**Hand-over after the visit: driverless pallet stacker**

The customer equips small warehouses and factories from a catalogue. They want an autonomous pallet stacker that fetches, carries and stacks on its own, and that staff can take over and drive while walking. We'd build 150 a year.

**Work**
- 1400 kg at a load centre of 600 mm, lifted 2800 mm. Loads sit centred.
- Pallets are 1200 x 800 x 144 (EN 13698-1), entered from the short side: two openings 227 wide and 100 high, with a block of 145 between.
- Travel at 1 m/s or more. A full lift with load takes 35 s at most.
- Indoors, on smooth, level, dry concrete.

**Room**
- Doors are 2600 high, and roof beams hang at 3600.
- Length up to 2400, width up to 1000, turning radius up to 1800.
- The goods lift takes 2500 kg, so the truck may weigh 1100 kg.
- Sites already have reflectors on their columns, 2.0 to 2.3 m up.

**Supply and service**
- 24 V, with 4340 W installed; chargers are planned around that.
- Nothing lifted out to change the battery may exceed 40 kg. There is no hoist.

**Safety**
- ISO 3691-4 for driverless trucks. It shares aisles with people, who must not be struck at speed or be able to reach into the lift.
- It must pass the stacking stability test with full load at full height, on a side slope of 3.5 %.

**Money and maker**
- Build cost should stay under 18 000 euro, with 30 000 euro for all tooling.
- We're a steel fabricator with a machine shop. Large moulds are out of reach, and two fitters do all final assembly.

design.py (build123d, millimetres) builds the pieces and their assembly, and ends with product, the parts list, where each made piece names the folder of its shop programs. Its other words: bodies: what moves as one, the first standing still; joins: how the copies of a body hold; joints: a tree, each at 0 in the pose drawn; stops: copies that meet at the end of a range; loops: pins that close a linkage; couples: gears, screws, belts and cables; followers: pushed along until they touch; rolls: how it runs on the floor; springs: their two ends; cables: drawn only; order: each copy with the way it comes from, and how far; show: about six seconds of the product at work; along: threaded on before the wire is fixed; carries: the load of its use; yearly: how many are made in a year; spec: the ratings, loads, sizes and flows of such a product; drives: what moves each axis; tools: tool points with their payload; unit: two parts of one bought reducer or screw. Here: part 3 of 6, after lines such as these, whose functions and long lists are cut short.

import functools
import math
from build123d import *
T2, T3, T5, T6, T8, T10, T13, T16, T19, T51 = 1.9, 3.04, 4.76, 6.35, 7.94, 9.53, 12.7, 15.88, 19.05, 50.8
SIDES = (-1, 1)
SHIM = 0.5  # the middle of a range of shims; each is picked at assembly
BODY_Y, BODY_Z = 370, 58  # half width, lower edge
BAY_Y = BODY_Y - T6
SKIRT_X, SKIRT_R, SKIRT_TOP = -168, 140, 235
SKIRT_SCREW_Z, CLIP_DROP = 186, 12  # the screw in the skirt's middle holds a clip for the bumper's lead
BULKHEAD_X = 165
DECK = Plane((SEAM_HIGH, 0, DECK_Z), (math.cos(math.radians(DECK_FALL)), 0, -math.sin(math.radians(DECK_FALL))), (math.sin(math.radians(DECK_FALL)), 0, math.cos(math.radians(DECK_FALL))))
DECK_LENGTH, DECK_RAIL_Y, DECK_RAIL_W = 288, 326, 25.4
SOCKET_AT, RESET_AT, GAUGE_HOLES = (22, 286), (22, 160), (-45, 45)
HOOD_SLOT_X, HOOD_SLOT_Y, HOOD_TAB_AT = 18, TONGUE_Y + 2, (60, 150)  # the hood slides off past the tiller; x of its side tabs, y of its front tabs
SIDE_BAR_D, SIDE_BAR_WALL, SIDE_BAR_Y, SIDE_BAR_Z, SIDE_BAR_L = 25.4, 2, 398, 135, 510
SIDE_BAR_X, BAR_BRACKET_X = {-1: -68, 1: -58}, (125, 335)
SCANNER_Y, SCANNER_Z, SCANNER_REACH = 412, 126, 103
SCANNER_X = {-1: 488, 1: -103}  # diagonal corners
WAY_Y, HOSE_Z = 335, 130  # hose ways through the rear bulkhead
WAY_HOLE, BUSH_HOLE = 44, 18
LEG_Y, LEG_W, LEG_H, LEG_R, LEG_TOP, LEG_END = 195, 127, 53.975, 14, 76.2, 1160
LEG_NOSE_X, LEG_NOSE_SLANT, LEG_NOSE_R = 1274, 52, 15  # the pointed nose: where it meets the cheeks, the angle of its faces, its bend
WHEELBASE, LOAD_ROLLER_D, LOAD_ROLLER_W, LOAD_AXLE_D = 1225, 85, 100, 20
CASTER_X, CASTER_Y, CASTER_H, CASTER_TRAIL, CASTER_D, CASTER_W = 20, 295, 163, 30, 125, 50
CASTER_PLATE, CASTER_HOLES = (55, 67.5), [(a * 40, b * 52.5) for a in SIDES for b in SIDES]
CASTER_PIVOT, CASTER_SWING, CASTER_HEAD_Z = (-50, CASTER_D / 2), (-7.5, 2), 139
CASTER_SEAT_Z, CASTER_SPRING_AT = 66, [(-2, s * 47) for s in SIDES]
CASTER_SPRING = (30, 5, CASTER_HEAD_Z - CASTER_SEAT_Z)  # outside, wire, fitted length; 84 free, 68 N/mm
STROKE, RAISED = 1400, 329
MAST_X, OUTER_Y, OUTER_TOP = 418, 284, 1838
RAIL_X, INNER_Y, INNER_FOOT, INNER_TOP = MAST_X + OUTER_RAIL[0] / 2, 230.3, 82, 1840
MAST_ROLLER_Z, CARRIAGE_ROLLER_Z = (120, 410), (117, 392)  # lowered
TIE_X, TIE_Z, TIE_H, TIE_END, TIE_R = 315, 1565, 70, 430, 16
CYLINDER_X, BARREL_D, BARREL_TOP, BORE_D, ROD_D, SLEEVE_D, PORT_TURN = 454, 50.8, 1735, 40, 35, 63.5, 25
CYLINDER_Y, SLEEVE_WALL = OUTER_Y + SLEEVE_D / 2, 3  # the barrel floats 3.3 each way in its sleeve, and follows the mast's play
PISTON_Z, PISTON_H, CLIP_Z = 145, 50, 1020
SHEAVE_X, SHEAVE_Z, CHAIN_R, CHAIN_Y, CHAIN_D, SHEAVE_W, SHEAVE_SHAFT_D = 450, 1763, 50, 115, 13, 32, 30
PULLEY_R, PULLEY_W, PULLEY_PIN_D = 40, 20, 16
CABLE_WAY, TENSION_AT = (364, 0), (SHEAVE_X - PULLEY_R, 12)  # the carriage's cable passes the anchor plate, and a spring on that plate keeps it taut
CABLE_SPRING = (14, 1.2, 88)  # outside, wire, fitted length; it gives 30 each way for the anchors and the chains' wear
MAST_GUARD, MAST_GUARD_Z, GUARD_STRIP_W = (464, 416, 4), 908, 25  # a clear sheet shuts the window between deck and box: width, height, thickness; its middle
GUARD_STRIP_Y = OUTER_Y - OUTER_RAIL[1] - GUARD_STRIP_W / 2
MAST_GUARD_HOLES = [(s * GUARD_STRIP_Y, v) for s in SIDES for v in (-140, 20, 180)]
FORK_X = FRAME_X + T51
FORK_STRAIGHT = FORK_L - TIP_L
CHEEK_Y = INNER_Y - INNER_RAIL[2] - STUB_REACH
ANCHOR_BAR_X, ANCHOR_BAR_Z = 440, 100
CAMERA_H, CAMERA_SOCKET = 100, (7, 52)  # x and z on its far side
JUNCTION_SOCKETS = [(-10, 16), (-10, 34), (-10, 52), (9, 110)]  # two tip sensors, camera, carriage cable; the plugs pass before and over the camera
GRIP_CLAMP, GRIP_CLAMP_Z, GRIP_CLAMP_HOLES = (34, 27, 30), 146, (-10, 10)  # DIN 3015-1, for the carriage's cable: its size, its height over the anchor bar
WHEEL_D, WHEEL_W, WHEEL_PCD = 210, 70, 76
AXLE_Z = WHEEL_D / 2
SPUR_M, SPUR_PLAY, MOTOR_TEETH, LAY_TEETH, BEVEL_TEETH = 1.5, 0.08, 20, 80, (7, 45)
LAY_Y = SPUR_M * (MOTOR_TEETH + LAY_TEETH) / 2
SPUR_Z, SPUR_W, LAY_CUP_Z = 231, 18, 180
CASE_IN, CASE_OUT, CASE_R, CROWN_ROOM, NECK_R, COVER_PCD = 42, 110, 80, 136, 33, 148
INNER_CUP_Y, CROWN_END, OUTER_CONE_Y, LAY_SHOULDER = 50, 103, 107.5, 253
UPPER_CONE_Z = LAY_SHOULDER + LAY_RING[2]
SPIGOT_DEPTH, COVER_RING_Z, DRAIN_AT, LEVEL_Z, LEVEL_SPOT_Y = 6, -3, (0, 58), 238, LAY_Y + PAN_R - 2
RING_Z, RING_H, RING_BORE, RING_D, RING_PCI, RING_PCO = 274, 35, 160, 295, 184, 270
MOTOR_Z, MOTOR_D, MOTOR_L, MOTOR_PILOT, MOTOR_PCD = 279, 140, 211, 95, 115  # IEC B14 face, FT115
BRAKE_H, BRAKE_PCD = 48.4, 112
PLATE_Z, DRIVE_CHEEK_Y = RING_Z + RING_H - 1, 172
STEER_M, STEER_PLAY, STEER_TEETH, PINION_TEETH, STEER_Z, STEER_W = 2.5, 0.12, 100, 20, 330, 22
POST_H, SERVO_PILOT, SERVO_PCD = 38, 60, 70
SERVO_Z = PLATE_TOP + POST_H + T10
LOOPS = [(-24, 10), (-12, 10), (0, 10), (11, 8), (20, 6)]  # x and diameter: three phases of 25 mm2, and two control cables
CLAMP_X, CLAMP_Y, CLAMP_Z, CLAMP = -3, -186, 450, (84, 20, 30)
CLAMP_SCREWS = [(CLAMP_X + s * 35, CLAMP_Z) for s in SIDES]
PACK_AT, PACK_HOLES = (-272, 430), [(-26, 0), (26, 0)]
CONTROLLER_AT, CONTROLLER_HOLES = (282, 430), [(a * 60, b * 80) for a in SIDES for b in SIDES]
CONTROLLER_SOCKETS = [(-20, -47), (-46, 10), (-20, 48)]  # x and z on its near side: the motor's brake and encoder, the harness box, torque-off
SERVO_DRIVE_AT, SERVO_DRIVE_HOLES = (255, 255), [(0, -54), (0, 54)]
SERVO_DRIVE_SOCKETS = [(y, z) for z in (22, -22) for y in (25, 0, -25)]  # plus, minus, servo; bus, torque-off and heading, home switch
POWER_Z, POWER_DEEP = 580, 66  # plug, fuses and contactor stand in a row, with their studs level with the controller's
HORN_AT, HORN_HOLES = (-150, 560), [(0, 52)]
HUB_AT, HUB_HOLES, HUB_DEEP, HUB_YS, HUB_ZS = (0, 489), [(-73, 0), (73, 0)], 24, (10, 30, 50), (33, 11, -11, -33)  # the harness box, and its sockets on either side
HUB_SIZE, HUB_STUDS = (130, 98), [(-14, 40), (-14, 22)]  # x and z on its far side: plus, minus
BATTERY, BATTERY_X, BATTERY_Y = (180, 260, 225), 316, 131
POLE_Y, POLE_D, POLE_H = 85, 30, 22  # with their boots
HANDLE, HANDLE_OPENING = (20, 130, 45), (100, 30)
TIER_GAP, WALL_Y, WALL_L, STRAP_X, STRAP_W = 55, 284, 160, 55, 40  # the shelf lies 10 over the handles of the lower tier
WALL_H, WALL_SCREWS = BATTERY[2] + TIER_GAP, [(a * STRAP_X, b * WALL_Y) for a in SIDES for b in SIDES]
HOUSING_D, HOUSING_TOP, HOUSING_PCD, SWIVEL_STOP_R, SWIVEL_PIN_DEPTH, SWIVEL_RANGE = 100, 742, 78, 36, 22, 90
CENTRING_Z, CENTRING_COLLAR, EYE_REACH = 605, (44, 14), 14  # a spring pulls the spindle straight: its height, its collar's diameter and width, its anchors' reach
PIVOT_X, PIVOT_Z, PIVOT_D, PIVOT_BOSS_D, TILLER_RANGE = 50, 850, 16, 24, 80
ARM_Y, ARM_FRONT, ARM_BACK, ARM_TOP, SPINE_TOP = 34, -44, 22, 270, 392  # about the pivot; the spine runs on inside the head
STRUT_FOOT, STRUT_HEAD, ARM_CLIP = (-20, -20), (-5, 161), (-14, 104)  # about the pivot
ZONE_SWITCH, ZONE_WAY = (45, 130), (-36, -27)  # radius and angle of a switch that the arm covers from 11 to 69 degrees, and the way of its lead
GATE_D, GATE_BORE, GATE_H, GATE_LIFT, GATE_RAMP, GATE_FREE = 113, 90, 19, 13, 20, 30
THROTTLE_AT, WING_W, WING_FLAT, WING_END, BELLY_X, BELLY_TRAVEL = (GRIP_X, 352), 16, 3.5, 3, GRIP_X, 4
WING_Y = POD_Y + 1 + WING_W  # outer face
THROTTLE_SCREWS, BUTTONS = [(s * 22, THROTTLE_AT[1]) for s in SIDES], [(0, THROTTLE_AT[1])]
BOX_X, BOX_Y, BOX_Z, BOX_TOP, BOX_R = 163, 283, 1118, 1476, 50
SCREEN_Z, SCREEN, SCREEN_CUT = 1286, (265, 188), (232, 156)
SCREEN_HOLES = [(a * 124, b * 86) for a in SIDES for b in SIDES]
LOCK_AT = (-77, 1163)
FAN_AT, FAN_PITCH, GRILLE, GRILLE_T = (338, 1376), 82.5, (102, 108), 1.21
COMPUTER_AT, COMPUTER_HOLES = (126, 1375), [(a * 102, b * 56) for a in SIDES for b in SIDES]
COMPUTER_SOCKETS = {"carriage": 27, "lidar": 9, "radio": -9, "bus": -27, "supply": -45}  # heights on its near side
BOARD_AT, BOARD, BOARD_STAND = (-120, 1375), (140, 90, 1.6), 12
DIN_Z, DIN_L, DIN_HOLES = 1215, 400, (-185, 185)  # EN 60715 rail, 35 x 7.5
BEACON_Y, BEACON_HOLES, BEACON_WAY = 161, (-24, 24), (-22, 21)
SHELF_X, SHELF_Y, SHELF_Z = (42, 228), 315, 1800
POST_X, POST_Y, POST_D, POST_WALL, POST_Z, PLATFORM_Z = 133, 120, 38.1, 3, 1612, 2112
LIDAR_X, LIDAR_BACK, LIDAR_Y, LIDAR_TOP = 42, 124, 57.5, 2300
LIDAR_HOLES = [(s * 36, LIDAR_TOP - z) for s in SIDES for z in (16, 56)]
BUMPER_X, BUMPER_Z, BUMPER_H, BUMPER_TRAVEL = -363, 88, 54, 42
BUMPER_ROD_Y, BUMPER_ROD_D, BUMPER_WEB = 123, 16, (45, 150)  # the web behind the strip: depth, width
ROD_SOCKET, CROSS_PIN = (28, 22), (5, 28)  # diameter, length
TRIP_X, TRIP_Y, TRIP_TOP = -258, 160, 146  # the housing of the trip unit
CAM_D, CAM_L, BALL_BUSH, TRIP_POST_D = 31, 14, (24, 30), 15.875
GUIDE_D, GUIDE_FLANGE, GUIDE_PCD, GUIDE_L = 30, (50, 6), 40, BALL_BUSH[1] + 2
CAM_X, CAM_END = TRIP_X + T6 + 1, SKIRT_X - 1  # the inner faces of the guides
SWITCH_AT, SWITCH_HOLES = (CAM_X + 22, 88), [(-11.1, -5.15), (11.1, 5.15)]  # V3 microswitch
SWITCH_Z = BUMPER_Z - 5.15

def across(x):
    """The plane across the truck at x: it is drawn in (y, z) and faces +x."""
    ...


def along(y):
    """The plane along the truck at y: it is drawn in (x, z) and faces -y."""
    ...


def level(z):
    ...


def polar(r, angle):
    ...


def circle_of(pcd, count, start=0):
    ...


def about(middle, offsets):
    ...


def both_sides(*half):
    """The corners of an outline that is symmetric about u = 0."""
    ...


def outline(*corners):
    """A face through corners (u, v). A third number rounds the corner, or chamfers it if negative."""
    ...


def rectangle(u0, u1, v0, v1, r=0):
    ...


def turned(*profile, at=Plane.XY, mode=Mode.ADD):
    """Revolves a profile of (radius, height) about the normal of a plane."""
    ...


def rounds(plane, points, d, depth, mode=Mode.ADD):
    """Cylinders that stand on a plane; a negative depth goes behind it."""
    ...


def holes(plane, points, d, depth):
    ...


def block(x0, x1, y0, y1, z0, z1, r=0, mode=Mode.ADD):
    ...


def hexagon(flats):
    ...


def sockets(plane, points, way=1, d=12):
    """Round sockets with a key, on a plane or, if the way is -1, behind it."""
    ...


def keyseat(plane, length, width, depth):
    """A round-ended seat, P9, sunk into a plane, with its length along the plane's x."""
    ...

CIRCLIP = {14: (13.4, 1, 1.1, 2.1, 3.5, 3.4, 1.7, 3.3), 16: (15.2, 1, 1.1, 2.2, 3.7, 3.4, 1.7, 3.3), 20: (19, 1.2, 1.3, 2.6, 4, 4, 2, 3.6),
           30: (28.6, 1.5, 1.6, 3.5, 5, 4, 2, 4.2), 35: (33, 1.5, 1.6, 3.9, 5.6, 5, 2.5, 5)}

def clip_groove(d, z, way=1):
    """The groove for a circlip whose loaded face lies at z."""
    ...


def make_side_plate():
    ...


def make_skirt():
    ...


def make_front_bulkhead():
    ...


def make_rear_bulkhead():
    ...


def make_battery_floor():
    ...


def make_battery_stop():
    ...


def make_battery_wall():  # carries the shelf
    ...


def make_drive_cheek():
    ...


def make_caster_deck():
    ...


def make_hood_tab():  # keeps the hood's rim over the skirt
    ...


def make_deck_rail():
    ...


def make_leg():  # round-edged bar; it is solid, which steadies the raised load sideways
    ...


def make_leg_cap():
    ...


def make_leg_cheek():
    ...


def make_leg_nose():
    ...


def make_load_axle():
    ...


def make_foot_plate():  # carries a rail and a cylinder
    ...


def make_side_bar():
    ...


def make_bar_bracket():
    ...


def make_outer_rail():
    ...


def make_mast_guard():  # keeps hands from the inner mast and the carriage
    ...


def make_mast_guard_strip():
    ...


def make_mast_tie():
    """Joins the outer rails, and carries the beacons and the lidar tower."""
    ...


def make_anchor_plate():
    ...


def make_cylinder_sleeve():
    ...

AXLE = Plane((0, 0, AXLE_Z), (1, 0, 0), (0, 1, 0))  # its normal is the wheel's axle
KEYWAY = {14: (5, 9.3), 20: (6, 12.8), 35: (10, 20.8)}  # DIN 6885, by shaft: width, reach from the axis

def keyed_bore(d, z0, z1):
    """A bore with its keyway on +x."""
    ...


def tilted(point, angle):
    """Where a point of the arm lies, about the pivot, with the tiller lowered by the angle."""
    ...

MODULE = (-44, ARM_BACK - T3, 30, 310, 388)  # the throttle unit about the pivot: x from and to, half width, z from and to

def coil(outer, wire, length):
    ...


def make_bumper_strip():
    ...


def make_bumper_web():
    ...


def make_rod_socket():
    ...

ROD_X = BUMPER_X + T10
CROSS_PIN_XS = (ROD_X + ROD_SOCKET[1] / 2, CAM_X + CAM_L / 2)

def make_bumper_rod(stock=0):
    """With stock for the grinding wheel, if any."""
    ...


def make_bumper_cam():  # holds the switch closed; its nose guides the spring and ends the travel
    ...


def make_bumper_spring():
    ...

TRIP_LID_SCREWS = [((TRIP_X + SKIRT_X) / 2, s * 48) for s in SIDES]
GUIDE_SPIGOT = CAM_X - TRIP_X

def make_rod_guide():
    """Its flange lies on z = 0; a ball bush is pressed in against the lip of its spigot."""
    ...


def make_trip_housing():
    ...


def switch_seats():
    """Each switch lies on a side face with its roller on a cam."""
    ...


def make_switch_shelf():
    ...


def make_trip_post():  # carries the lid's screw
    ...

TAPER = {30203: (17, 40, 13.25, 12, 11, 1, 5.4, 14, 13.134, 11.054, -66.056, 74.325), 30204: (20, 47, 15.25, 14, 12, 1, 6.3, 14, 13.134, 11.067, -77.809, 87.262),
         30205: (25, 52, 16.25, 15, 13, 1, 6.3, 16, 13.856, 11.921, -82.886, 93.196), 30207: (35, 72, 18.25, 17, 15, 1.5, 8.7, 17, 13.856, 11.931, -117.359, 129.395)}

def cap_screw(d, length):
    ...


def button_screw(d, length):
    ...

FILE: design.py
def make_head_screw():  # for plastics, 3.5 x 13
    with BuildPart() as screw:
        turned((0, -13), (0.35, -13), (1.75, -10.2), (1.75, 0), (3.3, 0), (3.3, 1.7), (2.25, 2.9), (0, 2.9))
    return screw.part


def hex_nut(d, flats, height):
    with BuildPart() as nut:
        extrude(hexagon(flats), height)
        holes(level(0), [(0, 0)], d, height)
    return nut.part


def ring(bore, outside, height):
    with BuildPart() as part:
        turned((bore / 2, 0), (outside / 2, 0), (outside / 2, height), (bore / 2, height))
    return part.part


@functools.cache
def circlip(d):
    groove, thick, _, band, lug, wide, hole, gap = CIRCLIP[d]
    inner, ear = groove / 2, (gap + wide) / 2
    with BuildPart() as clip:
        with BuildSketch() as flat:
            with Locations((0, 0.2 * band)):
                Circle(inner + 0.8 * band)
            with Locations((-ear, -0.6 * inner), (ear, -0.6 * inner)):
                Rectangle(wide, inner + lug, align=(Align.CENTER, Align.MAX))
            Circle(inner + lug, mode=Mode.INTERSECT)
            Circle(inner, mode=Mode.SUBTRACT)
            Rectangle(gap, inner + 2 * lug, align=(Align.CENTER, Align.MAX), mode=Mode.SUBTRACT)
            fillet(flat.vertices(), 0.15 * band)
            with Locations(*((s * ear, -math.sqrt((inner + lug - hole) ** 2 - ear**2)) for s in SIDES)):
                Circle(hole / 2, mode=Mode.SUBTRACT)
        extrude(amount=thick)
    return clip.part


def dowel(d, length):
    with BuildPart() as pin:
        turned((0, 0), (d / 2, 0, -0.4), (d / 2, length, -0.4), (0, length))
    return pin.part


def key(width, height, length):
    with BuildPart() as part:
        block(-length / 2, length / 2, -width / 2, width / 2, 0, height, width / 2)
    return part.part


def flanged_bush(length):
    """16 x 18, its flange of 24 x 1 on z = 0."""
    with BuildPart() as bush:
        turned((8, 1), (12, 1), (12, 0), (9, 0), (9, 1 - length, -0.3), (8, 1 - length))
    return bush.part


def taper_cup(number):
    _, outside, _, _, wide, corner, _, _, angle, _, apex, _ = TAPER[number]
    track = lambda z: (0.04 + (z - apex) * math.tan(math.radians(angle)), z)
    with BuildPart() as cup:
        turned(track(0), (outside / 2, 0, corner), (outside / 2, wide), track(wide))
    return cup.part


def taper_cone(number):
    """The inner ring with its rollers and cage."""
    bore, outside, width, wide, _, corner, roller, count, angle, lean, apex, reach = TAPER[number]
    half, long, low, high = math.radians(angle - lean), 0.68 * wide, width - 0.87 * wide, width - 0.19 * wide
    track = lambda z: (z - apex) * math.tan(math.radians(lean) - half) + 0.05
    cage, flare = (bore + outside) / 4 + 0.2 * roller, 0.41 * wide * math.tan(math.radians(lean))
    with BuildPart() as cone:
        with Locations((0, 0, (low + high) / 2)):
            Cone(cage - flare, cage + flare, 0.82 * wide)
            Cone(cage - flare - 0.12 * roller, cage + flare - 0.12 * roller, 0.82 * wide, mode=Mode.SUBTRACT)
        with Locations(*(Rot(0, 0, 360 * k / count) * Pos(0, 0, apex) * Rot(0, lean, 0) * Pos(0, 0, reach) for k in range(count))):
            Cone((reach - long / 2) * math.tan(half), (reach + long / 2) * math.tan(half), long)
        lip, rib = track(low) + 0.12 * roller, track(high) + 0.35 * roller
        turned((bore / 2, width - wide), (lip, width - wide), (lip, low), (track(low), low), (track(high), high), (rib, high), (rib, width), (bore / 2, width, corner))
    return cone.part


def grommet(hole, bore, panel):
    lip = hole / 2 + min(2.5, hole / 16)
    with BuildPart() as part:
        turned((bore / 2, -2.5), (lip, -2.5), (lip, 0), (hole / 2, 0), (hole / 2, panel), (lip, panel), (lip, panel + 2.5), (bore / 2, panel + 2.5))
    return part.part


def make_cable_bush():
    with BuildPart() as bush:
        turned((6.5, -9), (BUSH_HOLE / 2 + 0.04, -9, -0.6), (BUSH_HOLE / 2 + 0.04, 0), (BUSH_HOLE / 2 + 1.5, 0), (BUSH_HOLE / 2 + 1.5, 1.5), (6.5, 1.5, 1))
    return bush.part

def make_cable_clip():
    """Its split arrowhead snaps through the wall at y = 0; it grips the cable 6 from that wall."""
    with BuildPart() as clip:
        block(-5, 5, -11, 0, -5, 5, 2)
        turned((0, 0), (2.3, 0), (2.3, T3 + 0.1), (2.9, T3 + 0.1), (1.9, T3 + 2.5), (0, T3 + 2.5), at=Plane((0, 0, 0), (1, 0, 0), (0, 1, 0)))
        block(-0.8, 0.8, 0, T3 + 2.5, -3, 3, mode=Mode.SUBTRACT)
        holes(level(-5), [(0, -6)], 6, 10)
    return clip.part


def make_lead_clip():
    """It lies on x = 0, with its screw on the x axis and the lead below."""
    with BuildPart() as clip:
        extrude(across(0) * rectangle(-6, 6, -CLIP_DROP, 6, 1), 2)
        rounds(along(6), [(3.5, -CLIP_DROP)], 7, 12)
        holes(along(6), [(3.5, -CLIP_DROP)], 4, 12)
        holes(across(0), [(0, 0)], 6.6, 2)
    return clip.part


def cable_clamp(size, bores, screws):
    """It grips cables along z, each given by x and diameter; its screws run along y."""
    wide, deep, high = size
    with BuildPart() as clamp:
        block(-wide / 2, wide / 2, -deep / 2, deep / 2, -high / 2, high / 2, 3)
        for x, d in bores:
            holes(level(-high / 2), [(x, 0)], d, high)
        holes(along(deep / 2), [(x, 0) for x in screws], 6.6, deep)
    return clamp.part


def make_cable_clamp():
    return cable_clamp(CLAMP, [(x - CLAMP_X, d) for x, d in LOOPS], [x - CLAMP_X for x, _ in CLAMP_SCREWS])


def make_cable_hanger():
    """It grips a cable on z; beside that, it has an eye for a spring's hook."""
    eye = TENSION_AT[1]
    with BuildPart() as hanger:
        block(-7, 7, -6, eye + 12, 6, 30, 3)
        extrude(across(-1.5) * Pos(eye, 0) * outline(*both_sides((5, -5, 4), (5, 0), (8.5, 0), (8.5, 6))), 3)
        holes(across(-1.5), [(eye, 1.5)], 5, 3)
        holes(level(6), [(0, 0)], 6, 24)
    return hanger.part


def make_spring_anchor():  # M6, with an eye for a spring's hook
    with BuildPart() as anchor:
        turned((0, -8), (3, -8, -0.5), (3, 0), (0, 0))
        extrude(hexagon(9), 4)
        extrude(across(-1.5) * outline(*both_sides((3.5, 4), (8.5, 7), (8.5, EYE_REACH), (5, EYE_REACH), (5, EYE_REACH + 4, 4))), 3)
        holes(across(-1.5), [(0, EYE_REACH - 1.5)], 5, 3)
    return anchor.part


GLAND = {16: (8, 19, 23, 8, 22, 5), 20: (9, 25, 27, 12, 26, 6)}  # by thread: its length, flats, height, largest cable held; the locknut's flats and height


def gland(d):
    length, flats, height, cable, *_ = GLAND[d]
    with BuildPart() as part:
        turned((0, 1 - length), (d / 2, 1 - length, -0.5), (d / 2, 0), (flats / 2 - 1, 0), (flats / 2 - 1, height, 4), (0, height))
        extrude(hexagon(flats), 6)
        extrude(level(9) * hexagon(flats), 8)
        holes(level(-length), [(0, 0)], cable, length + height)
    return part.part


def o_ring(bore, cord):
    with BuildPart() as part:
        Torus((bore + cord) / 2, cord / 2)
    return part.part


def shim_ring(bore, outside):
    return ring(bore + 0.1, outside - 0.2, SHIM)


def make_clinch_nut():
    with BuildPart() as nut:
        turned((2.5, -0.9), (3.2, -0.9), (3.2, 0), (4.35, 0), (4.35, 2), (2.5, 2))
    return nut.part


def make_tube_plug():
    ribs = SIDE_BAR_D / 2 - SIDE_BAR_WALL + 0.04
    with BuildPart() as plug:
        turned((0, -14), (ribs, -14, -1), (ribs, 0), (SIDE_BAR_D / 2, 0), (SIDE_BAR_D / 2, 4, 3), (0, 4))
    return plug.part


def make_oil_plug():
    with BuildPart() as plug:
        turned((0, -8), (5, -8, -0.5), (5, 0), (7, 0), (7, 3), (0, 3))
        extrude(level(3) * hexagon(5), -5, mode=Mode.SUBTRACT)
    return plug.part


def make_breather_valve():
    """With its sealing ring under the hexagon; the air leaves through the cap's sides."""
    with BuildPart() as valve:
        turned((0, -8), (4, -8, -0.5), (4, 0), (6, 0), (6, 1), (4.5, 1), (4.5, 12, 1), (0, 12))
        extrude(level(1) * hexagon(11), 5)
        holes(level(-8), [(0, 0)], 3, 18)
        holes(across(-5), [(0, 8.5)], 2, 10)
    return valve.part


# ---------------------------------------------------------------- Bought units

def make_load_roller():
    with BuildPart() as roller:
        turned((15.1, -LOAD_ROLLER_W / 2), (LOAD_ROLLER_D / 2, -LOAD_ROLLER_W / 2, 4), (LOAD_ROLLER_D / 2, LOAD_ROLLER_W / 2, 4), (15.1, LOAD_ROLLER_W / 2))
    return roller.part


def make_caster_plate():
    with BuildPart() as plate:
        x, y = CASTER_PLATE
        block(-x, x, -y, y, CASTER_H - 5, CASTER_H, 10)
        rounds(level(CASTER_H - 5), [(0, 0)], 84, -12)
        holes(level(CASTER_H), CASTER_HOLES, 9, -5)
    return plate.part


def make_caster_fork():
    """The swivelling head, with the arm's pivot, the stops for its tail and the upper spring seats."""
    low, top, inside = CASTER_HEAD_Z, CASTER_H - 17, CASTER_W / 2 + 7
    with BuildPart() as fork:
        rounds(level(low), [(0, 0)], 84, top - low)
        block(-54, 0, -inside - 5, inside + 5, low, top)
        block(-20, 16, -63, 63, low, top, 6)
        rounds(level(low), CASTER_SPRING_AT, 19, -6)
        for s, y in zip(SIDES, (-inside, inside + 5)):
            extrude(along(y) * outline((-54, low), (-54, 122), (-73, 110, 6), (-75, 96, 6), (-61, 50, 8), (-39, 50, 8), (-24, 96), (-20, low)), 5)
            rounds(along(s * inside), about(CASTER_PIVOT, [tilted((-t * 12, 40), swing) for t, swing in zip(SIDES, CASTER_SWING)]), 8, s * 6)
        rounds(along(inside + 7), [CASTER_PIVOT], 14, 2 * inside + 14)
    return fork.part


def make_caster_arm():
    """The trailing arm, with the wheel's axle and the lower spring seats."""
    outside, end = CASTER_W / 2 + 6, CASTER_TRAIL - CASTER_PIVOT[0] + 16
    with BuildPart() as arm:
        for y in (outside, 5 - outside):
            extrude(along(y) * outline(*about(CASTER_PIVOT, [(-12, -12), (end, -16), (end, 16), (8, 14), (8, 48), (-8, 48), (-8, 18), (-12, 10)])), 5)
        for (x, y), s in zip(CASTER_SPRING_AT, SIDES):
            block(x - 16, x + 16, *sorted((s * outside, y + s * 16)), CASTER_SEAT_Z - 6, CASTER_SEAT_Z)
        rounds(level(CASTER_SEAT_Z), CASTER_SPRING_AT, 19, 6)
        rounds(along(outside), [(CASTER_TRAIL, CASTER_D / 2)], 20, 2 * outside)
        holes(along(outside), [CASTER_PIVOT], 14.1, 2 * outside)
    return arm.part


def make_caster_wheel():
    with BuildPart() as wheel:
        half = CASTER_W / 2
        turned((10.05, -half), (28, -half), (28, -8), (46, -8), (46, -half), (CASTER_D / 2, -half, 5), (CASTER_D / 2, half, 5), (46, half), (46, 8), (28, 8), (28, half), (10.05, half))
    return wheel.part


def make_drive_wheel():
    with BuildPart() as wheel:
        half = WHEEL_W / 2
        turned((25.02, 18), (72, 18), (76, -half), (WHEEL_D / 2, -half, 7), (WHEEL_D / 2, half, 7), (72, half), (72, 28), (25.02, 28))
        holes(level(18), circle_of(WHEEL_PCD, 5), 11, 10)
    return wheel.part


BEVEL_R = (9.8, 63)  # pitch radii at the heel; the teeth are not drawn


def make_bevel_pinion():
    with BuildPart() as shaft:
        (r, big), seat = BEVEL_R, LAY_CUP_Z + TAPER[30204][2]
        turned((0, AXLE_Z + big - 20), (r * (big - 20) / big, AXLE_Z + big - 20), (r, AXLE_Z + big), (r, AXLE_Z + big + 4), (10.007, AXLE_Z + big + 5), (10.007, seat), (9.99, seat),
               (9.99, LAY_SHOULDER, -0.2), (8.507, LAY_SHOULDER), (8.507, UPPER_CONE_Z + 12, -0.5), (0, UPPER_CONE_Z + 12))
        clip_groove(20, SPUR_Z + SPUR_W)
        keyseat(Plane((10, 0, SPUR_Z), (0, 0, 1), (1, 0, 0)), 28, 6, 3.5)
    return shaft.part


def make_crown_wheel():
    with BuildPart() as wheel:
        r, big = BEVEL_R
        hub = INNER_CUP_Y + TAPER[30207][2]
        turned((0, hub), (24, hub), (24, 88), (big - 22, 88), (big - 20, LAY_Y + r * (big - 20) / big + 0.3), (big, LAY_Y + r + 0.3), (big + 1, 99), (24, 99), (24, CROWN_END), (0, CROWN_END))
        keyed_bore(35.04, hub, CROWN_END)
        block(-KEYWAY[35][1], 0, -KEYWAY[35][0] / 2, KEYWAY[35][0] / 2, hub, CROWN_END, mode=Mode.SUBTRACT)
    return wheel.part


TERMINAL_PAD, TERMINAL_HOLES = Plane((0, 6 - MOTOR_D / 2, MOTOR_L - 57), (1, 0, 0), (0, -1, 0)), [(0, s * 20) for s in SIDES]


def make_terminal_box():
    with BuildPart() as box:
        extrude(rectangle(-36, 36, -27.5, 27.5, 5), 34)
        holes(level(0), TERMINAL_HOLES, 5.5, 34)
    return box.part


def make_traction_motor():
    with BuildPart() as motor:
        r = MOTOR_D / 2
        turned((10.2, -3), (MOTOR_PILOT / 2 - 0.02, -3, -0.5), (MOTOR_PILOT / 2 - 0.02, 0), (r, 0), (r, 28), (r - 2, 28), (r - 2, MOTOR_L - 28), (r, MOTOR_L - 28), (r, MOTOR_L, -2), (10.2, MOTOR_L))
        extrude(TERMINAL_PAD * rectangle(-40, 40, -28, 28), 10, mode=Mode.SUBTRACT)
        holes(TERMINAL_PAD, TERMINAL_HOLES, 5, -12)
        holes(level(0), circle_of(MOTOR_PCD, 4, 45), 8, 16)
        holes(level(MOTOR_L), circle_of(BRAKE_PCD, 3, 90), 6, -16)
    return motor.part


def make_traction_rotor():
    with BuildPart() as rotor:
        end, shoulder = SPUR_Z - 4 - MOTOR_Z, SPUR_Z + SPUR_W + 2 - MOTOR_Z
        turned((0, end), (7, end, -0.6), (7, shoulder), (10, shoulder, -0.8), (10, MOTOR_L + BRAKE_H - 1, -0.6), (0, MOTOR_L + BRAKE_H - 1))
        clip_groove(14, SPUR_Z - MOTOR_Z, -1)
        keyseat(Plane((7, 0, shoulder - 10), (0, 0, 1), (1, 0, 0)), 16, 5, 3)
        keyseat(Plane((10, 0, MOTOR_L + 11), (0, 0, 1), (1, 0, 0)), 16, 6, 3.5)
    return rotor.part


ENCODER_HOLES = circle_of(72, 2)


def make_brake_body():
    with BuildPart() as body:
        turned((18, 20.5), (18, BRAKE_H), (64, BRAKE_H, -1), (64, 9.2), (49, 9.2), (18, 9.2))
        rounds(level(0), circle_of(BRAKE_PCD, 3, 90), 10, 10)
        extrude(across(-6) * outline((62, 14), (70, 14), (70, 68, 2), (65, 68, 2), (65, 30), (62, 30)), 12)  # lever of the hand release
        holes(level(0), circle_of(BRAKE_PCD, 3, 90), 6.4, BRAKE_H)
        holes(level(BRAKE_H), ENCODER_HOLES, 4, -10)
    return body.part


def make_brake_disc():
    with BuildPart() as disc:
        turned((0, 0.1), (48, 0.1), (48, 9), (17, 9), (17, 20), (0, 20))
        keyed_bore(20, 0.1, 20)
    return disc.part


def eared_can(d, height, ears, bore=0):
    """A round sensor on z = 0, with two ears 4 thick."""
    with BuildPart() as can:
        turned((bore / 2, 0), (d / 2, 0), (d / 2, height, -1.5), (bore / 2, height))
        for x, _ in ears:
            block(min(x, x / 2) - 6, max(x, x / 2) + 6, -6, 6, 0, 4, 3)
        holes(level(0), ears, 4.5, 4)
        if bore:
            holes(level(0), [(0, 0)], bore, 4)
    return can.part


def slewing_ring(outer):
    track = (RING_BORE + RING_D) / 4 + (0.1 if outer else -0.1)
    groove = [(track, 0), (track, 10), (track + 6, RING_H / 2), (track, RING_H - 10), (track, RING_H)]
    with BuildPart() as part:
        if outer:
            turned(*groove, (RING_D / 2, RING_H, -0.5), (RING_D / 2, 0, -0.5))
            holes(level(0), circle_of(RING_PCO, 12, 15), 11, RING_H)
            holes(level(0), circle_of(RING_PCO, 12, 15), 17.5, 10.8)
        else:
            turned(*groove, (RING_BORE / 2, RING_H, -0.5), (RING_BORE / 2, 0, -0.5))
            holes(level(0), circle_of(RING_PCI, 12), 10, RING_H)
    return part.part


def make_steering_servo():
    with BuildPart() as servo:
        turned((12.6, -3), (SERVO_PILOT / 2 - 0.03, -3, -0.5), (SERVO_PILOT / 2 - 0.03, 0), (40, 0), (40, 105, -3), (0, 105), (0, 30), (12.6, 30))
        block(-30, 30, -30, 30, 105, 225, 6)
        sockets(level(225), [(0, 0)], d=16)
        holes(level(0), circle_of(SERVO_PCD, 4, 45), 5, 14)
    return servo.part


PINION_Z = STEER_Z - 0.5


def make_servo_shaft():
    with BuildPart() as shaft:
        low = PINION_Z - SERVO_Z
        turned((0, low - 4), (10, low - 4, -0.6), (10, low + STEER_W + 2), (12.5, low + STEER_W + 2), (12.5, 30), (0, 30))
        clip_groove(20, low, -1)
        keyseat(Plane((10, 0, low + 12), (0, 0, 1), (1, 0, 0)), 22, 6, 3.5)
    return shaft.part


def barrel_sensor(length):
    """M12 x 1, its face on z = 0."""
    with BuildPart() as sensor:
        turned((0, 0), (6, 0, -0.5), (6, length - 6), (4, length - 6), (4, length), (0, length))
    return sensor.part


FOOT_STUD = 38  # M16
PORT = Plane((-BARREL_D / 2 + 2, 0, HOSE_Z - LEG_TOP - 6), (0, 0, 1), (-1, 0, 0))


def make_cylinder_barrel():
    with BuildPart() as barrel:
        top, low = BARREL_TOP - LEG_TOP, PISTON_Z - LEG_TOP
        high = low + PISTON_H + STROKE
        turned((0, -FOOT_STUD), (8, -FOOT_STUD, -1), (8, 0), (BARREL_D / 2, 0), (BARREL_D / 2, top, -2), (ROD_D / 2 + 0.05, top), (ROD_D / 2 + 0.05, high), (BORE_D / 2, high), (BORE_D / 2, low), (0, low))
        holes(PORT, [(0, 0)], 20, 5)
        holes(PORT, [(0, 0)], 13.16, -14)  # G1/4
    return barrel.part


def make_cylinder_rod():
    with BuildPart() as rod:
        top = INNER_TOP - PISTON_Z
        turned((0, 0), (BORE_D / 2 - 0.05, 0), (BORE_D / 2 - 0.05, PISTON_H), (ROD_D / 2, PISTON_H), (ROD_D / 2, top, -1), (6, top), (6, top - 26), (0, top - 26))
    return rod.part


def make_burst_valve():
    with BuildPart() as valve:
        extrude(hexagon(17), 9)
        rounds(level(-11), [(0, 0)], 13.16, 37)
        holes(level(-11), [(0, 0)], 5, 37)
    return valve.part


def make_hose_clip():
    with BuildPart() as clip:
        add(ring(BARREL_D, BARREL_D + 1.6, 9))
        block(-BARREL_D / 2 - 7, -BARREL_D / 2, -8, 8, 0, 9)
    return clip.part


ANCHOR_EYE = 85  # from the plate's underside to the chain's first pin; each anchor takes up 30


def make_chain_anchor():
    with BuildPart() as anchor:
        turned((0, -20), (8, -20, -1), (8, ANCHOR_EYE - 20), (0, ANCHOR_EYE - 20))
        extrude(along(10) * outline((-9, ANCHOR_EYE - 20), (9, ANCHOR_EYE - 20), (9, ANCHOR_EYE + 8, 7), (-9, ANCHOR_EYE + 8, 7)), 20)
        rounds(along(12), [(0, ANCHOR_EYE)], 5, 24)
    return anchor.part


def make_wire_encoder():
    with BuildPart() as encoder:
        block(-24, 24, -44, 44, 0, 4, 4)
        block(-24, 24, -28, 28, 4, 60, 5)
        rounds(level(60), [(0, 0)], 12, 8)
        sockets(across(-24), [(0, 40)], -1)
        holes(level(0), [(0, -36), (0, 36)], 6.6, 4)
    return encoder.part


def make_wire_end():
    with BuildPart() as end:
        extrude(hexagon(10), -12)
        rounds(level(0), [(0, 0)], 6, 10)
    return end.part


def make_pallet_camera():
    with BuildPart() as camera:
        block(-16, 16, -24, 24, 0, CAMERA_H - 36, 3)
        block(-22, 22, -50, 50, CAMERA_H - 36, CAMERA_H, 6)
        rounds(across(22), [(s * 28, CAMERA_H - 18) for s in SIDES], 20, 4)
        sockets(along(24), [CAMERA_SOCKET], -1)
        holes(level(0), [(0, s * 14) for s in SIDES], 6, 16)
    return camera.part


def make_junction_box():
    with BuildPart() as box:
        block(-18, 18, -28, 28, 0, 148, 3)
        sockets(along(28), JUNCTION_SOCKETS, -1)
        holes(level(0), [(0, s * 14) for s in SIDES], 6, 16)
    return box.part


def make_battery():
    with BuildPart() as battery:
        x, y, height = BATTERY[0] / 2, BATTERY[1] / 2, BATTERY[2]
        block(-x, x, -y, y, 0, height, 4)
        rounds(level(height), [(0, s * POLE_Y) for s in SIDES], POLE_D, POLE_H)
        (thick, long, high), (wide, clear) = HANDLE, HANDLE_OPENING
        bridge = both_sides((long / 2, height), (long / 2, height + high, 20)) + both_sides((-wide / 2, height), (-wide / 2, height + clear, 8))
        extrude(across(-thick / 2) * outline(*bridge), thick)
    return battery.part


PACK_X = -58  # the power pack's axis, before the bulkhead
PRESSURE_PORT = Plane((2 * PACK_X, 30, 22), (0, 0, 1), (-1, 0, 0))
PACK_BOLTS = [(PACK_X + a * 44, b * 44) for a in SIDES for b in SIDES]


def make_pump_block():
    with BuildPart() as manifold:
        block(2 * PACK_X, 0, -56, 56, -35, 35, 3)
        rounds(along(56), [(PACK_X - 30, 12), (PACK_X - 30, -14)], 19, -8)  # two outlets, G3/8
        rounds(across(2 * PACK_X), [(-22, 0)], 36, -48)  # coil of the proportional lowering valve
        rounds(across(2 * PACK_X - 48), [(-22, 0)], 16, -10)  # its hand release
        rounds(across(2 * PACK_X), [(26, -10)], 22, -24)  # relief valve
        holes(PRESSURE_PORT, [(0, 0)], 13.16, -13)  # G1/4, on the cylinders' side of the check valve
        holes(across(0), PACK_HOLES, 10, -16)
        holes(level(-35), PACK_BOLTS, 6.6, 70)
    return manifold.part


def make_pressure_sensor():
    with BuildPart() as sensor:
        extrude(hexagon(19), 10)
        rounds(level(0), [(0, 0)], 13.16, -11)
        rounds(level(10), [(0, 0)], 18, 26)
        sockets(level(36), [(0, 0)])
    return sensor.part


def make_pump_motor():
    with BuildPart() as motor:
        turned((0, 35), (55, 35), (55, 215, 8), (0, 215), at=Plane((PACK_X, 0, 0)))
        block(PACK_X - 88, PACK_X - 50, -22, 22, 130, 190, 5)  # starting relay
        block(PACK_X - 55, PACK_X + 55, -55, 55, 35, 41, 8)
        holes(level(35), PACK_BOLTS, 6.6, 6)
    return motor.part


def make_oil_tank():
    with BuildPart() as tank:
        block(PACK_X - 165, PACK_X + 54, -62, 62, -245, -35, 30)  # 5 litres; the cylinders take 3.5
        rounds(level(-35), [(PACK_X - 135, 0)], 44, 20)  # filler and breather
        holes(level(-35), PACK_BOLTS, 6, -18)
    return tank.part


def panel_unit(wide, high, deep, fixings, studs=()):
    """A unit on a base 4 thick, for a wall at x = 0, with its terminals in front."""
    ys, zs = [abs(y) + 8 for y, _ in fixings], [abs(z) + 8 for _, z in fixings]
    with BuildPart() as unit:
        extrude(across(0) * rectangle(-max(wide / 2, *ys), max(wide / 2, *ys), -max(high / 2, *zs), max(high / 2, *zs), 4), -4)
        extrude(across(-4) * rectangle(-wide / 2, wide / 2, -high / 2, high / 2, 6), 4 - deep)
        if studs:
            rounds(across(-deep), studs, 12, -10)
        holes(across(0), fixings, 6.6, -4)
    return unit.part


def make_traction_controller():
    with BuildPart() as controller:
        add(panel_unit(136, 140, POWER_DEEP, CONTROLLER_HOLES, [(y, 45) for y in (-44, -22, 0, 22, 44)]))
        sockets(along(-68), CONTROLLER_SOCKETS, d=16)
        sockets(across(-POWER_DEEP), [(0, -50)], -1)
    return controller.part


def make_steering_drive():
    with BuildPart() as drive:
        add(panel_unit(90, 90, 44, SERVO_DRIVE_HOLES))
        sockets(across(-44), SERVO_DRIVE_SOCKETS, -1, 16)
    return drive.part


def make_harness_box():
    """The two harnesses leave by its back, through the bulkhead."""
    with BuildPart() as box:
        add(panel_unit(*HUB_SIZE, HUB_DEEP, HUB_HOLES))
        sockets(across(-HUB_DEEP), [(s * y, z) for s in SIDES for y in HUB_YS for z in HUB_ZS], -1)
        rounds(along(HUB_SIZE[0] / 2), HUB_STUDS, 10, -12)
        holes(across(0), [(0, 0)], WAY_HOLE + 8, -3)
    return box.part


def make_horn():
    with BuildPart() as horn:
        turned((0, 0), (20, 0), (20, 18), (42, 22), (42, 32), (24, 42), (0, 42), at=Plane((0, 0, 0), (0, 0, 1), (-1, 0, 0)))
        extrude(across(0) * rectangle(-9, 9, 0, 61, 4), -4)
        holes(across(0), HORN_HOLES, 6.6, -4)
    return horn.part


def panel_switch(collar, height):
    """The part of a 22 mm control that sits in the panel, whose front is z = 0."""
    with BuildPart() as body:
        turned((0, -44), (10, -44), (10, -13), (11, -13), (11, 0), (collar / 2, 0), (collar / 2, height, -1.5), (0, height))
    return body.part


def make_stop_head():
    with BuildPart() as head:
        turned((0, 11), (10, 11), (10, 22), (20, 22), (20, 39, 7), (0, 39))
    return head.part


def make_battery_gauge():
    with BuildPart() as gauge:
        block(-16, 16, -51, 51, 0, 3, 3)
        block(-12, 12, -38, 38, -32, 0, 1.5)
        holes(level(0), [(0, v) for v in GAUGE_HOLES], 3.4, 3)
    return gauge.part


def make_scanner_base():
    with BuildPart() as base:
        block(-30, 30, -30, 30, 0, 48, 8)
        holes(level(0), [(s * 20, 0) for s in SIDES], 4, 8)
    return base.part


def make_scanner_window():
    with BuildPart() as window:
        turned((0, 48), (24, 48), (28, 78), (28, 86, 3), (0, 86))
    return window.part


LEVER_PIVOT = (11, 9.7)


def make_trip_switch():
    with BuildPart() as switch:
        block(-13.9, 13.9, -7.95, 7.95, -5.15, 5.15, 2)
        for z in (-4.3, 2.3):
            block(LEVER_PIVOT[0] - 2, LEVER_PIVOT[0] + 2, 7, LEVER_PIVOT[1] + 2, z, z + 2, 1)
        rounds(level(-2.3), [LEVER_PIVOT], 1.4, 4.6)
        for v in (-3, 3):
            block(13, 21.9, v - 0.25, v + 0.25, -2.4, 2.4)
        holes(level(-5.15), SWITCH_HOLES, 3.1, 10.3)
    return switch.part


def make_trip_lever():
    """Held in by the cam; it springs out when the bumper moves."""
    roller = (CAM_X + 6 - SWITCH_AT[0], BUMPER_ROD_Y - CAM_D / 2 - SWITCH_AT[1] - 2.4)
    with BuildPart() as lever:
        extrude(level(-2.2) * outline(*about(LEVER_PIVOT, [(0, 0.7), (0, 1.3)]), *about(roller, [(0, -1), (0, -1.6)])), 4.4)
        rounds(level(-2.2), [LEVER_PIVOT], 2.8, 4.4)
        rounds(level(-2.4), [roller], 4.8, 4.8)
        holes(level(-2.2), [LEVER_PIVOT], 1.5, 4.4)
    return lever.part


STRUT_L = math.dist(STRUT_FOOT, STRUT_HEAD)


def strut_half(tube):
    """The gas spring along z from the eye of its rod."""
    eye = STRUT_L if tube else 0
    with BuildPart() as part:
        rounds(along(3), [(0, eye)], 14, 6)
        block(-2, 2, -2, 2, *((eye - 16, eye) if tube else (0, 14)))
        if tube:
            turned((3.05, 78), (7.5, 78, -1), (7.5, eye - 14, -2), (0, eye - 14), (0, eye - 18), (3.05, eye - 18))
        else:
            rounds(level(12), [(0, 0)], 6, 90)
        holes(along(3), [(0, eye)], 6.1, 6)
    return part.part


def make_throttle_unit():
    with BuildPart() as unit:
        block(MODULE[0], MODULE[1], -MODULE[2], MODULE[2], *MODULE[3:], 3)
        rounds(across(MODULE[1]), BUTTONS, 14, 12)  # horn
        holes(across(MODULE[1]), THROTTLE_SCREWS, 4, -9)
        holes(level(MODULE[4]), [(BELLY_X, 0)], 9.4, -8)  # the belly switch lies at its floor
        holes(along(MODULE[2]), [THROTTLE_AT], 10.1, 2 * MODULE[2])
    return unit.part


def make_throttle_shaft():
    end = WING_Y - WING_END
    with BuildPart() as shaft:
        rounds(along(end), [(0, 0)], 10, 2 * end)
        for s in SIDES:
            block(WING_FLAT, 6, s * (end - WING_W), s * end, -5, 5, mode=Mode.SUBTRACT)
            holes(along(s * end), [(0, 0)], 4, s * 10)
    return shaft.part


def make_screen():
    with BuildPart() as screen:
        extrude(across(0) * rectangle(-SCREEN[0] / 2, SCREEN[0] / 2, -SCREEN[1] / 2, SCREEN[1] / 2, 4), -8)
        extrude(across(-8) * rectangle(-112, 112, -60, 64), 1, mode=Mode.SUBTRACT)
        extrude(across(0) * rectangle(1 - SCREEN_CUT[0] / 2, SCREEN_CUT[0] / 2 - 1, 1 - SCREEN_CUT[1] / 2, SCREEN_CUT[1] / 2 - 1, 3), 38)
        sockets(across(38), [(80, 0)])
        holes(across(0), SCREEN_HOLES, 4, -6)
    return screen.part


def make_screen_glass():
    with BuildPart() as glass:
        extrude(across(-8) * rectangle(-112, 112, -60, 64), 1)
    return glass.part


LOCK_L = 25  # the cam passes 1 behind the keeper


def make_lock_barrel():
    with BuildPart() as barrel:
        turned((6.55, -LOCK_L), (9.5, -LOCK_L), (9.5, 0), (11.5, 0), (11.5, 2.5, -1), (6.55, 2.5))
    return barrel.part


def make_lock_cam():
    with BuildPart() as cam:
        rounds(level(-LOCK_L), [(0, 0)], 13, LOCK_L + 8)
        block(-8, 35, -8, 8, -LOCK_L - 2, -LOCK_L, 5)
    return cam.part


def make_fan():
    with BuildPart() as fan:
        block(-46, 46, -46, 46, 0, 25, 4)
        holes(level(3), [(0, 0)], 88.4, 22)
        holes(level(0), circle_of(62, 6), 25, 3)
        rounds(level(3), [(0, 0)], 35, 20)
        with Locations(level(13)), PolarLocations(29, 7), Locations(Rot(50, 0, 0)):
            Box(27, 18, 1.2)
        holes(level(0), circle_of(FAN_PITCH * math.sqrt(2), 4, 45), 4.3, 25)
    return fan.part


def make_computer():
    with BuildPart() as computer:
        extrude(across(0) * rectangle(-110, 110, -62, 62, 3), -3)
        extrude(across(-3) * rectangle(-94, 94, -62, 62, 3), -42)
        with Locations(across(-45)), GridLocations(14, 0, 13, 1):
            Box(4, 120, 12, align=(Align.CENTER, Align.CENTER, Align.MAX))
        sockets(along(-94), [(-24, z) for z in COMPUTER_SOCKETS.values()])
        sockets(along(94), [(-24, -25)], -1)
        holes(across(0), COMPUTER_HOLES, 4.5, -3)
    return computer.part


def make_din_rail():
    with BuildPart() as rail:
        half = [(0, 13.5), (-6.5, 13.5), (-6.5, 17.5), (-7.5, 17.5), (-7.5, 12.5), (-1, 12.5)]
        extrude(along(DIN_L / 2) * outline(*half, *((x, -z) for x, z in reversed(half))), DIN_L)
        holes(across(0), [(y, 0) for y in DIN_HOLES], 4.5, -1)
    return rail.part


def din_unit(wide, high, deep):
    """A unit whose foot grips the rail's flanges."""
    with BuildPart() as unit:
        block(-deep, -4.5, -wide / 2, wide / 2, -high / 2, high / 2)
        block(-7.5, -6.5, -wide, wide, -17.5, 17.5, mode=Mode.SUBTRACT)
        block(-6.5, 0, -wide, wide, -16.5, 16.5, mode=Mode.SUBTRACT)
    return unit.part


def make_radio():
    wide, high, deep = DIN_UNITS["Radio"][1]
    with BuildPart() as radio:
        add(din_unit(wide, high, deep))
        sockets(level(high / 2), [(-45, 0), (-68, 0)])
    return radio.part


def make_antenna():
    with BuildPart() as antenna:
        turned((0, -14), (11, -14), (11, 0), (24, 0), (23, 14, 6), (0, 14))
    return antenna.part


def make_beacon_base():
    with BuildPart() as base:
        turned((0, 0), (42, 0), (44, 34), (40, 34), (40, 42), (0, 42))
        holes(level(0), [(v, 0) for v in BEACON_HOLES], 5, 12)
    return base.part


def make_beacon_lens():
    with BuildPart() as lens:
        turned((0, 43), (40, 43), (40, 34), (45, 34), (43, 122, 32), (0, 122))
    return lens.part


def make_tower_lamp():
    with BuildPart() as lamp:
        turned((0, -14), (11, -14), (11, 0), (29, 0), (29, 46), (27, 47), (29, 48), (29, 88), (27, 89), (29, 90), (29, 132, 12), (0, 132))
    return lamp.part


def lidar_plan():
    return outline((-12, -LIDAR_Y, 32), (LIDAR_BACK, -LIDAR_Y, 4), (LIDAR_BACK, LIDAR_Y, 4), (-12, LIDAR_Y, 32))


def make_lidar_housing():
    with BuildPart() as housing:
        extrude(level(LIDAR_TOP - 70) * lidar_plan(), 70)
        holes(across(LIDAR_BACK), LIDAR_HOLES, 6, -12)
        sockets(across(LIDAR_BACK), [(0, LIDAR_TOP - 36)], d=16)
    return housing.part


def make_lidar_optics():
    with BuildPart() as optics:
        extrude(level(LIDAR_TOP - 82) * lidar_plan(), 12)
        turned((0, -82), (56, -82), (55, -98), (46, -108), (50, -142), (56, -146), (56, -152), (0, -152), at=Plane((LIDAR_X, 0, LIDAR_TOP)))
    return optics.part


def make_lidar_guard():
    with BuildPart() as guard:
        turned((0, -152), (60, -152), (60, -172, 6), (0, -176), at=Plane((LIDAR_X, 0, LIDAR_TOP)))
    return guard.part


# ---------------------------------------------------------------- Places

X, Y, Z = Vector(1, 0, 0), Vector(0, 1, 0), Vector(0, 0, 1)
MAST, CARRIAGE = Pos(0, 0, RAISED), Pos(0, 0, 2 * RAISED)
PIVOT = Pos(PIVOT_X, 0, PIVOT_Z)
LAYSHAFT = Pos(0, LAY_Y, 0)
MOTOR_TURN, SERVO_TURN = Rot(0, 0, 180 / MOTOR_TEETH), Rot(0, 0, 180 / PINION_TEETH)  # half a tooth, to mesh
STRUT = Plane((PIVOT_X + STRUT_FOOT[0], 0, PIVOT_Z + STRUT_FOOT[1]), (STRUT_HEAD[1] - STRUT_FOOT[1], 0, STRUT_FOOT[0] - STRUT_HEAD[0]), (STRUT_HEAD[0] - STRUT_FOOT[0], 0, STRUT_HEAD[1] - STRUT_FOOT[1]))
BOARD_PLANE = Plane((MAST_X - BOARD_STAND, *BOARD_AT), (0, -1, 0), (-1, 0, 0))
LOCK = Plane((BOX_X, *LOCK_AT), (0, 0, -1), (-1, 0, 0))
ANCHOR_PLATE_Z, BATTERY_Z = TIE_Z - T19 / 2, LEG_TOP + T6
DIN_UNITS = {"Safety relay": (140, (67.5, 100, 115)), "Converter": (70, (40, 125, 113)), "Terminal block": (-20, (100, 60, 48)), "Radio": (-125, (30, 90, 80))}


def facing(point, way):
    """The place at a point with z along a way: a screw's head looks that way."""
    return Plane(point, z_dir=way).location


def seats(plane, points, back=False):
    """Places on a plane that look along its normal, or back from it."""
    return [plane.location * Pos(u, v) * Rot(180 * back, 0, 0) for u, v in points]


def sided(s, x, y, z):
    """On side s; the far copy is turned half round."""
    return Pos(x, s * y, z) * Rot(0, 0, 90 + 90 * s)


def on_bulkhead(at):
    return Pos(BULKHEAD_X, *at)


def on_deck(at, w=T3):
    return DECK.location * Pos(*at, w)


def key_place(r, z):
    """A key that lies in a shaft's seat on +x."""
    return Plane((r, 0, z), (0, 0, 1), (1, 0, 0)).location


BARRELS = [Pos(CYLINDER_X, s * CYLINDER_Y, LEG_TOP) * Rot(0, 0, -s * PORT_TURN) for s in SIDES]
GUARDS = [Pos(SCANNER_X[s], s * SCANNER_Y, SCANNER_Z) * Rot(0, 0, 90 + 90 * s) for s in SIDES]
STUBS = [facing((RAIL_X, s * y, z + up), s * Y) for y, zs, up in ((INNER_Y, MAST_ROLLER_Z, RAISED), (CHEEK_Y, CARRIAGE_ROLLER_Z, 2 * RAISED)) for z in zs for s in SIDES]
ANCHORS = [Pos(x, s * CHAIN_Y, z) for x, z in ((SHEAVE_X - CHAIN_R, ANCHOR_PLATE_Z), (SHEAVE_X + CHAIN_R, ANCHOR_BAR_Z + 2 * RAISED)) for s in SIDES]
BEACONS = [Plane((TIE_X, s * BEACON_Y, TIE_Z), (0, 0, 1), (-1, 0, 0)).location for s in SIDES]

FLANGES = [Pos(POST_X, s * POST_Y, z) for z in (SHELF_Z, PLATFORM_Z) for s in SIDES]
CAMS = [Plane((CAM_X, s * BUMPER_ROD_Y, BUMPER_Z), (0, 0, 1), (1, 0, 0)).location for s in SIDES]
GUIDES = [Plane((x, s * BUMPER_ROD_Y, BUMPER_Z), (0, 0, 1), (way, 0, 0)).location for x, way in ((TRIP_X, -1), (SKIRT_X + T6, 1)) for s in SIDES]
CASTERS = [Pos(CASTER_X, s * CASTER_Y, 0) for s in SIDES]
FAN_HOLES = about(FAN_AT, circle_of(FAN_PITCH * math.sqrt(2), 4, 45))
HOOD_TABS = [Pos(SKIRT_X + T6, s * HOOD_TAB_AT[1], SKIRT_TOP) for s in SIDES] + [Pos(HOOD_TAB_AT[0], s * BAY_Y, SKIRT_TOP) * Rot(0, 0, -90 * s) for s in SIDES]
OIL_PLUGS = [AXLE.location * Pos(*DRAIN_AT, CASE_OUT + 8), facing((0, LEVEL_SPOT_Y, LEVEL_Z), Y)]
TIER_ZS = [BATTERY_Z, BATTERY_Z + WALL_H + T3]
CHEEK_OUT = ARM_Y + 1.2 + T10  # outer face of a clevis cheek
ZONE_PLACE = PIVOT * facing((polar(*ZONE_SWITCH)[0], CHEEK_OUT - T10, polar(*ZONE_SWITCH)[1]), Y)
TIP_X = FORK_X + FORK_STRAIGHT
SHEAVE_AT = (SHEAVE_X, SHEAVE_Z + RAISED)
BAR_TOP, PLATE_FACE = ANCHOR_BAR_Z + T19 + 2 * RAISED, ANCHOR_PLATE_Z + T19
GRIP_CLAMP_AT = Pos(SHEAVE_X + PULLEY_R, 0, BAR_TOP + GRIP_CLAMP_Z)
HANGER_Z = PLATE_FACE + EYE_REACH + CABLE_SPRING[2]
MAST_GUARD_PLANE = Plane((MAST_X - T5, 0, MAST_GUARD_Z), -Y, -X)
GATE_Z = HOUSING_TOP - GATE_H


def on_sheave_axis(y, way=Y):
    return facing((SHEAVE_AT[0], y, SHEAVE_AT[1]), way)


def each(piece, places):
    return [place * piece for place in places]


if __name__ == "__main__":
    assembly = Compound(children=[
        *each(make_leg(), [Pos(BULKHEAD_X + T10, s * LEG_Y, LEG_TOP - LEG_H / 2) for s in SIDES]),  # Leg
        *each(make_leg_cap(), [Pos(LEG_END, s * LEG_Y, LEG_TOP - LEG_H / 2) for s in SIDES]),  # Leg cap
        *each(make_leg_cheek(), [Pos(WHEELBASE, s * LEG_Y + t * (LEG_W - T10) / 2, 0) for s in SIDES for t in SIDES]),  # Leg cheek
        *each(make_leg_nose(), [Pos(LEG_NOSE_X, s * LEG_Y, LEG_TOP - LEG_H / 2) for s in SIDES]),  # Leg nose
        Pos(BULKHEAD_X, 0, 0) * make_front_bulkhead(),  # Front bulkhead-1
        Pos(MAST_X - T10, 0, 0) * make_rear_bulkhead(),  # Rear bulkhead-1
        Pos(0, 0, LEG_TOP) * make_battery_floor(),  # Battery floor-1
        *each(make_battery_stop(), [Pos(BATTERY_X, s * (BATTERY_Y + (BATTERY[1] + T13 + 2) / 2), BATTERY_Z) for s in SIDES] + [Pos(BATTERY_X - (BATTERY[0] + T13 + 2) / 2, s * 200, BATTERY_Z) * Rot(0, 0, 90) for s in SIDES]
              + [Plane((BULKHEAD_X + T10, 0, 440), Y, X).location]),  # Battery stop
        *each(make_battery_wall(), [Pos(BATTERY_X, s * WALL_Y, BATTERY_Z) for s in SIDES]),  # Battery wall
        *each(make_foot_plate(), [Pos(0, 0, LEG_TOP - T19 / 2) * Rot(90 - 90 * s, 0, 0) for s in SIDES]),  # Foot plate
        *each(make_outer_rail(), [sided(s, RAIL_X, OUTER_Y, LEG_TOP) for s in SIDES]),  # Outer rail
        *each(make_side_plate(), [Pos(0, s * (BODY_Y - T6 / 2), 0) for s in SIDES]),  # Side plate
        *each(make_drive_cheek(), [Pos(0, s * (DRIVE_CHEEK_Y + T19 / 2), 0) for s in SIDES]),  # Drive cheek
        *each(make_caster_deck(), [Pos(0, 0, CASTER_H + T13 / 2) * Rot(90 - 90 * s, 0, 0) for s in SIDES]),  # Caster deck
        Pos(0, 0, 0) * make_skirt(),  # Skirt-1
        *each(make_hood_tab(), HOOD_TABS),  # Hood tab
        *each(make_deck_rail(), [DECK.location * Pos(0, s * DECK_RAIL_Y) for s in SIDES]),  # Deck rail
        Pos(0, 0, TIE_Z) * make_mast_tie(),  # Mast tie-1
        Pos(0, 0, TIE_Z) * make_anchor_plate(),  # Anchor plate-1
        *each(make_cylinder_sleeve(), [Pos(CYLINDER_X, s * CYLINDER_Y, TIE_Z) for s in SIDES]),  # Cylinder sleeve
        *each(make_mast_guard_strip(), [sided(s, MAST_X - T5 / 2, GUARD_STRIP_Y, MAST_GUARD_Z) for s in SIDES]),  # Mast guard strip
        MAST_GUARD_PLANE.location * make_mast_guard(),  # Mast guard-1
        *each(button_screw(5, 8), seats(MAST_GUARD_PLANE.offset(MAST_GUARD[2]), MAST_GUARD_HOLES)),  # Mast guard screw
        Pos(0, 0, 0) * make_trip_housing(),  # Trip housing-1
        Pos(0, 0, SWITCH_Z) * make_switch_shelf(),  # Switch shelf-1
        *each(make_trip_post(), seats(level(SWITCH_Z), TRIP_LID_SCREWS)),  # Trip post
        *each(make_bar_bracket(), [Pos(x, s * SIDE_BAR_Y, SIDE_BAR_Z) * Rot(0, 0, 90 - 90 * s) for s in SIDES for x in BAR_BRACKET_X]),  # Bar bracket
        *each(make_side_bar(), [Pos(SIDE_BAR_X[s], s * SIDE_BAR_Y, SIDE_BAR_Z) for s in SIDES]),  # Side bar
        *each(make_tube_plug(), [facing((SIDE_BAR_X[s] + SIDE_BAR_L * (t > 0), s * SIDE_BAR_Y, SIDE_BAR_Z), t * X) for s in SIDES for t in SIDES]),  # Tube plug
        # Idle wheels
        *each(make_load_roller(), [facing((WHEELBASE, s * LEG_Y, LOAD_ROLLER_D / 2), Y) for s in SIDES]),  # Load roller
        *each(ring(LOAD_AXLE_D, 30, LEG_W - 2 * T10 - 0.6), [facing((WHEELBASE, s * LEG_Y - LEG_W / 2 + T10 + 0.3, LOAD_ROLLER_D / 2), Y) for s in SIDES]),  # Load roller bearing
        *each(make_load_axle(), [facing((WHEELBASE, s * LEG_Y, LOAD_ROLLER_D / 2), Y) for s in SIDES]),  # Load axle
        *each(circlip(20), [facing((WHEELBASE, s * LEG_Y + t * (LEG_W / 2 + 0.2), LOAD_ROLLER_D / 2), t * Y) for s in SIDES for t in SIDES]),  # Load axle circlip
        *each(make_caster_plate(), CASTERS),  # Caster plate
        *each(make_caster_fork(), CASTERS),  # Caster fork
        *each(make_caster_arm(), CASTERS),  # Caster arm
        *each(coil(*CASTER_SPRING), [caster * p for caster in CASTERS for p in seats(level(CASTER_SEAT_Z), CASTER_SPRING_AT)]),  # Caster spring
        *each(make_caster_wheel(), [facing((CASTER_X + CASTER_TRAIL, s * CASTER_Y, CASTER_D / 2), Y) for s in SIDES]),  # Caster wheel
        *each(cap_screw(8, 16), seats(level(CASTER_H - 5), [p for s in SIDES for p in about((CASTER_X, s * CASTER_Y), CASTER_HOLES)], True)),  # Caster screw
        # Bumper and scanners
        *each(make_rod_guide(), GUIDES),  # Rod guide
        *each(ring(BUMPER_ROD_D + 0.03, *BALL_BUSH), [g * Pos(0, 0, GUIDE_L - GUIDE_SPIGOT - BALL_BUSH[1]) for g in GUIDES]),  # Rod bush
        *each(cap_screw(5, 12), [g * p for g in GUIDES for p in seats(level(GUIDE_FLANGE[1]), circle_of(GUIDE_PCD, 3))]),  # Guide screw
        Pos(0, 0, BUMPER_Z) * make_bumper_strip(),  # Bumper strip-1
        Pos(ROD_X, 0, BUMPER_Z + BUMPER_H / 2) * make_bumper_web(),  # Bumper web-1
        *each(make_rod_socket(), [cam * Pos(0, 0, ROD_X - CAM_X) for cam in CAMS]),  # Rod socket
        *each(make_bumper_rod(), [cam * Pos(0, 0, ROD_X - CAM_X) for cam in CAMS]),  # Bumper rod
        *each(make_bumper_cam(), CAMS),  # Bumper cam
        *each(dowel(*CROSS_PIN), [Pos(x, s * BUMPER_ROD_Y, BUMPER_Z - CROSS_PIN[1] / 2) for x in CROSS_PIN_XS for s in SIDES]),  # Cross pin
        *each(make_bumper_spring(), [cam * Pos(0, 0, CAM_L) for cam in CAMS]),  # Bumper spring
        *each(make_trip_switch(), switch_seats()),  # Trip switch
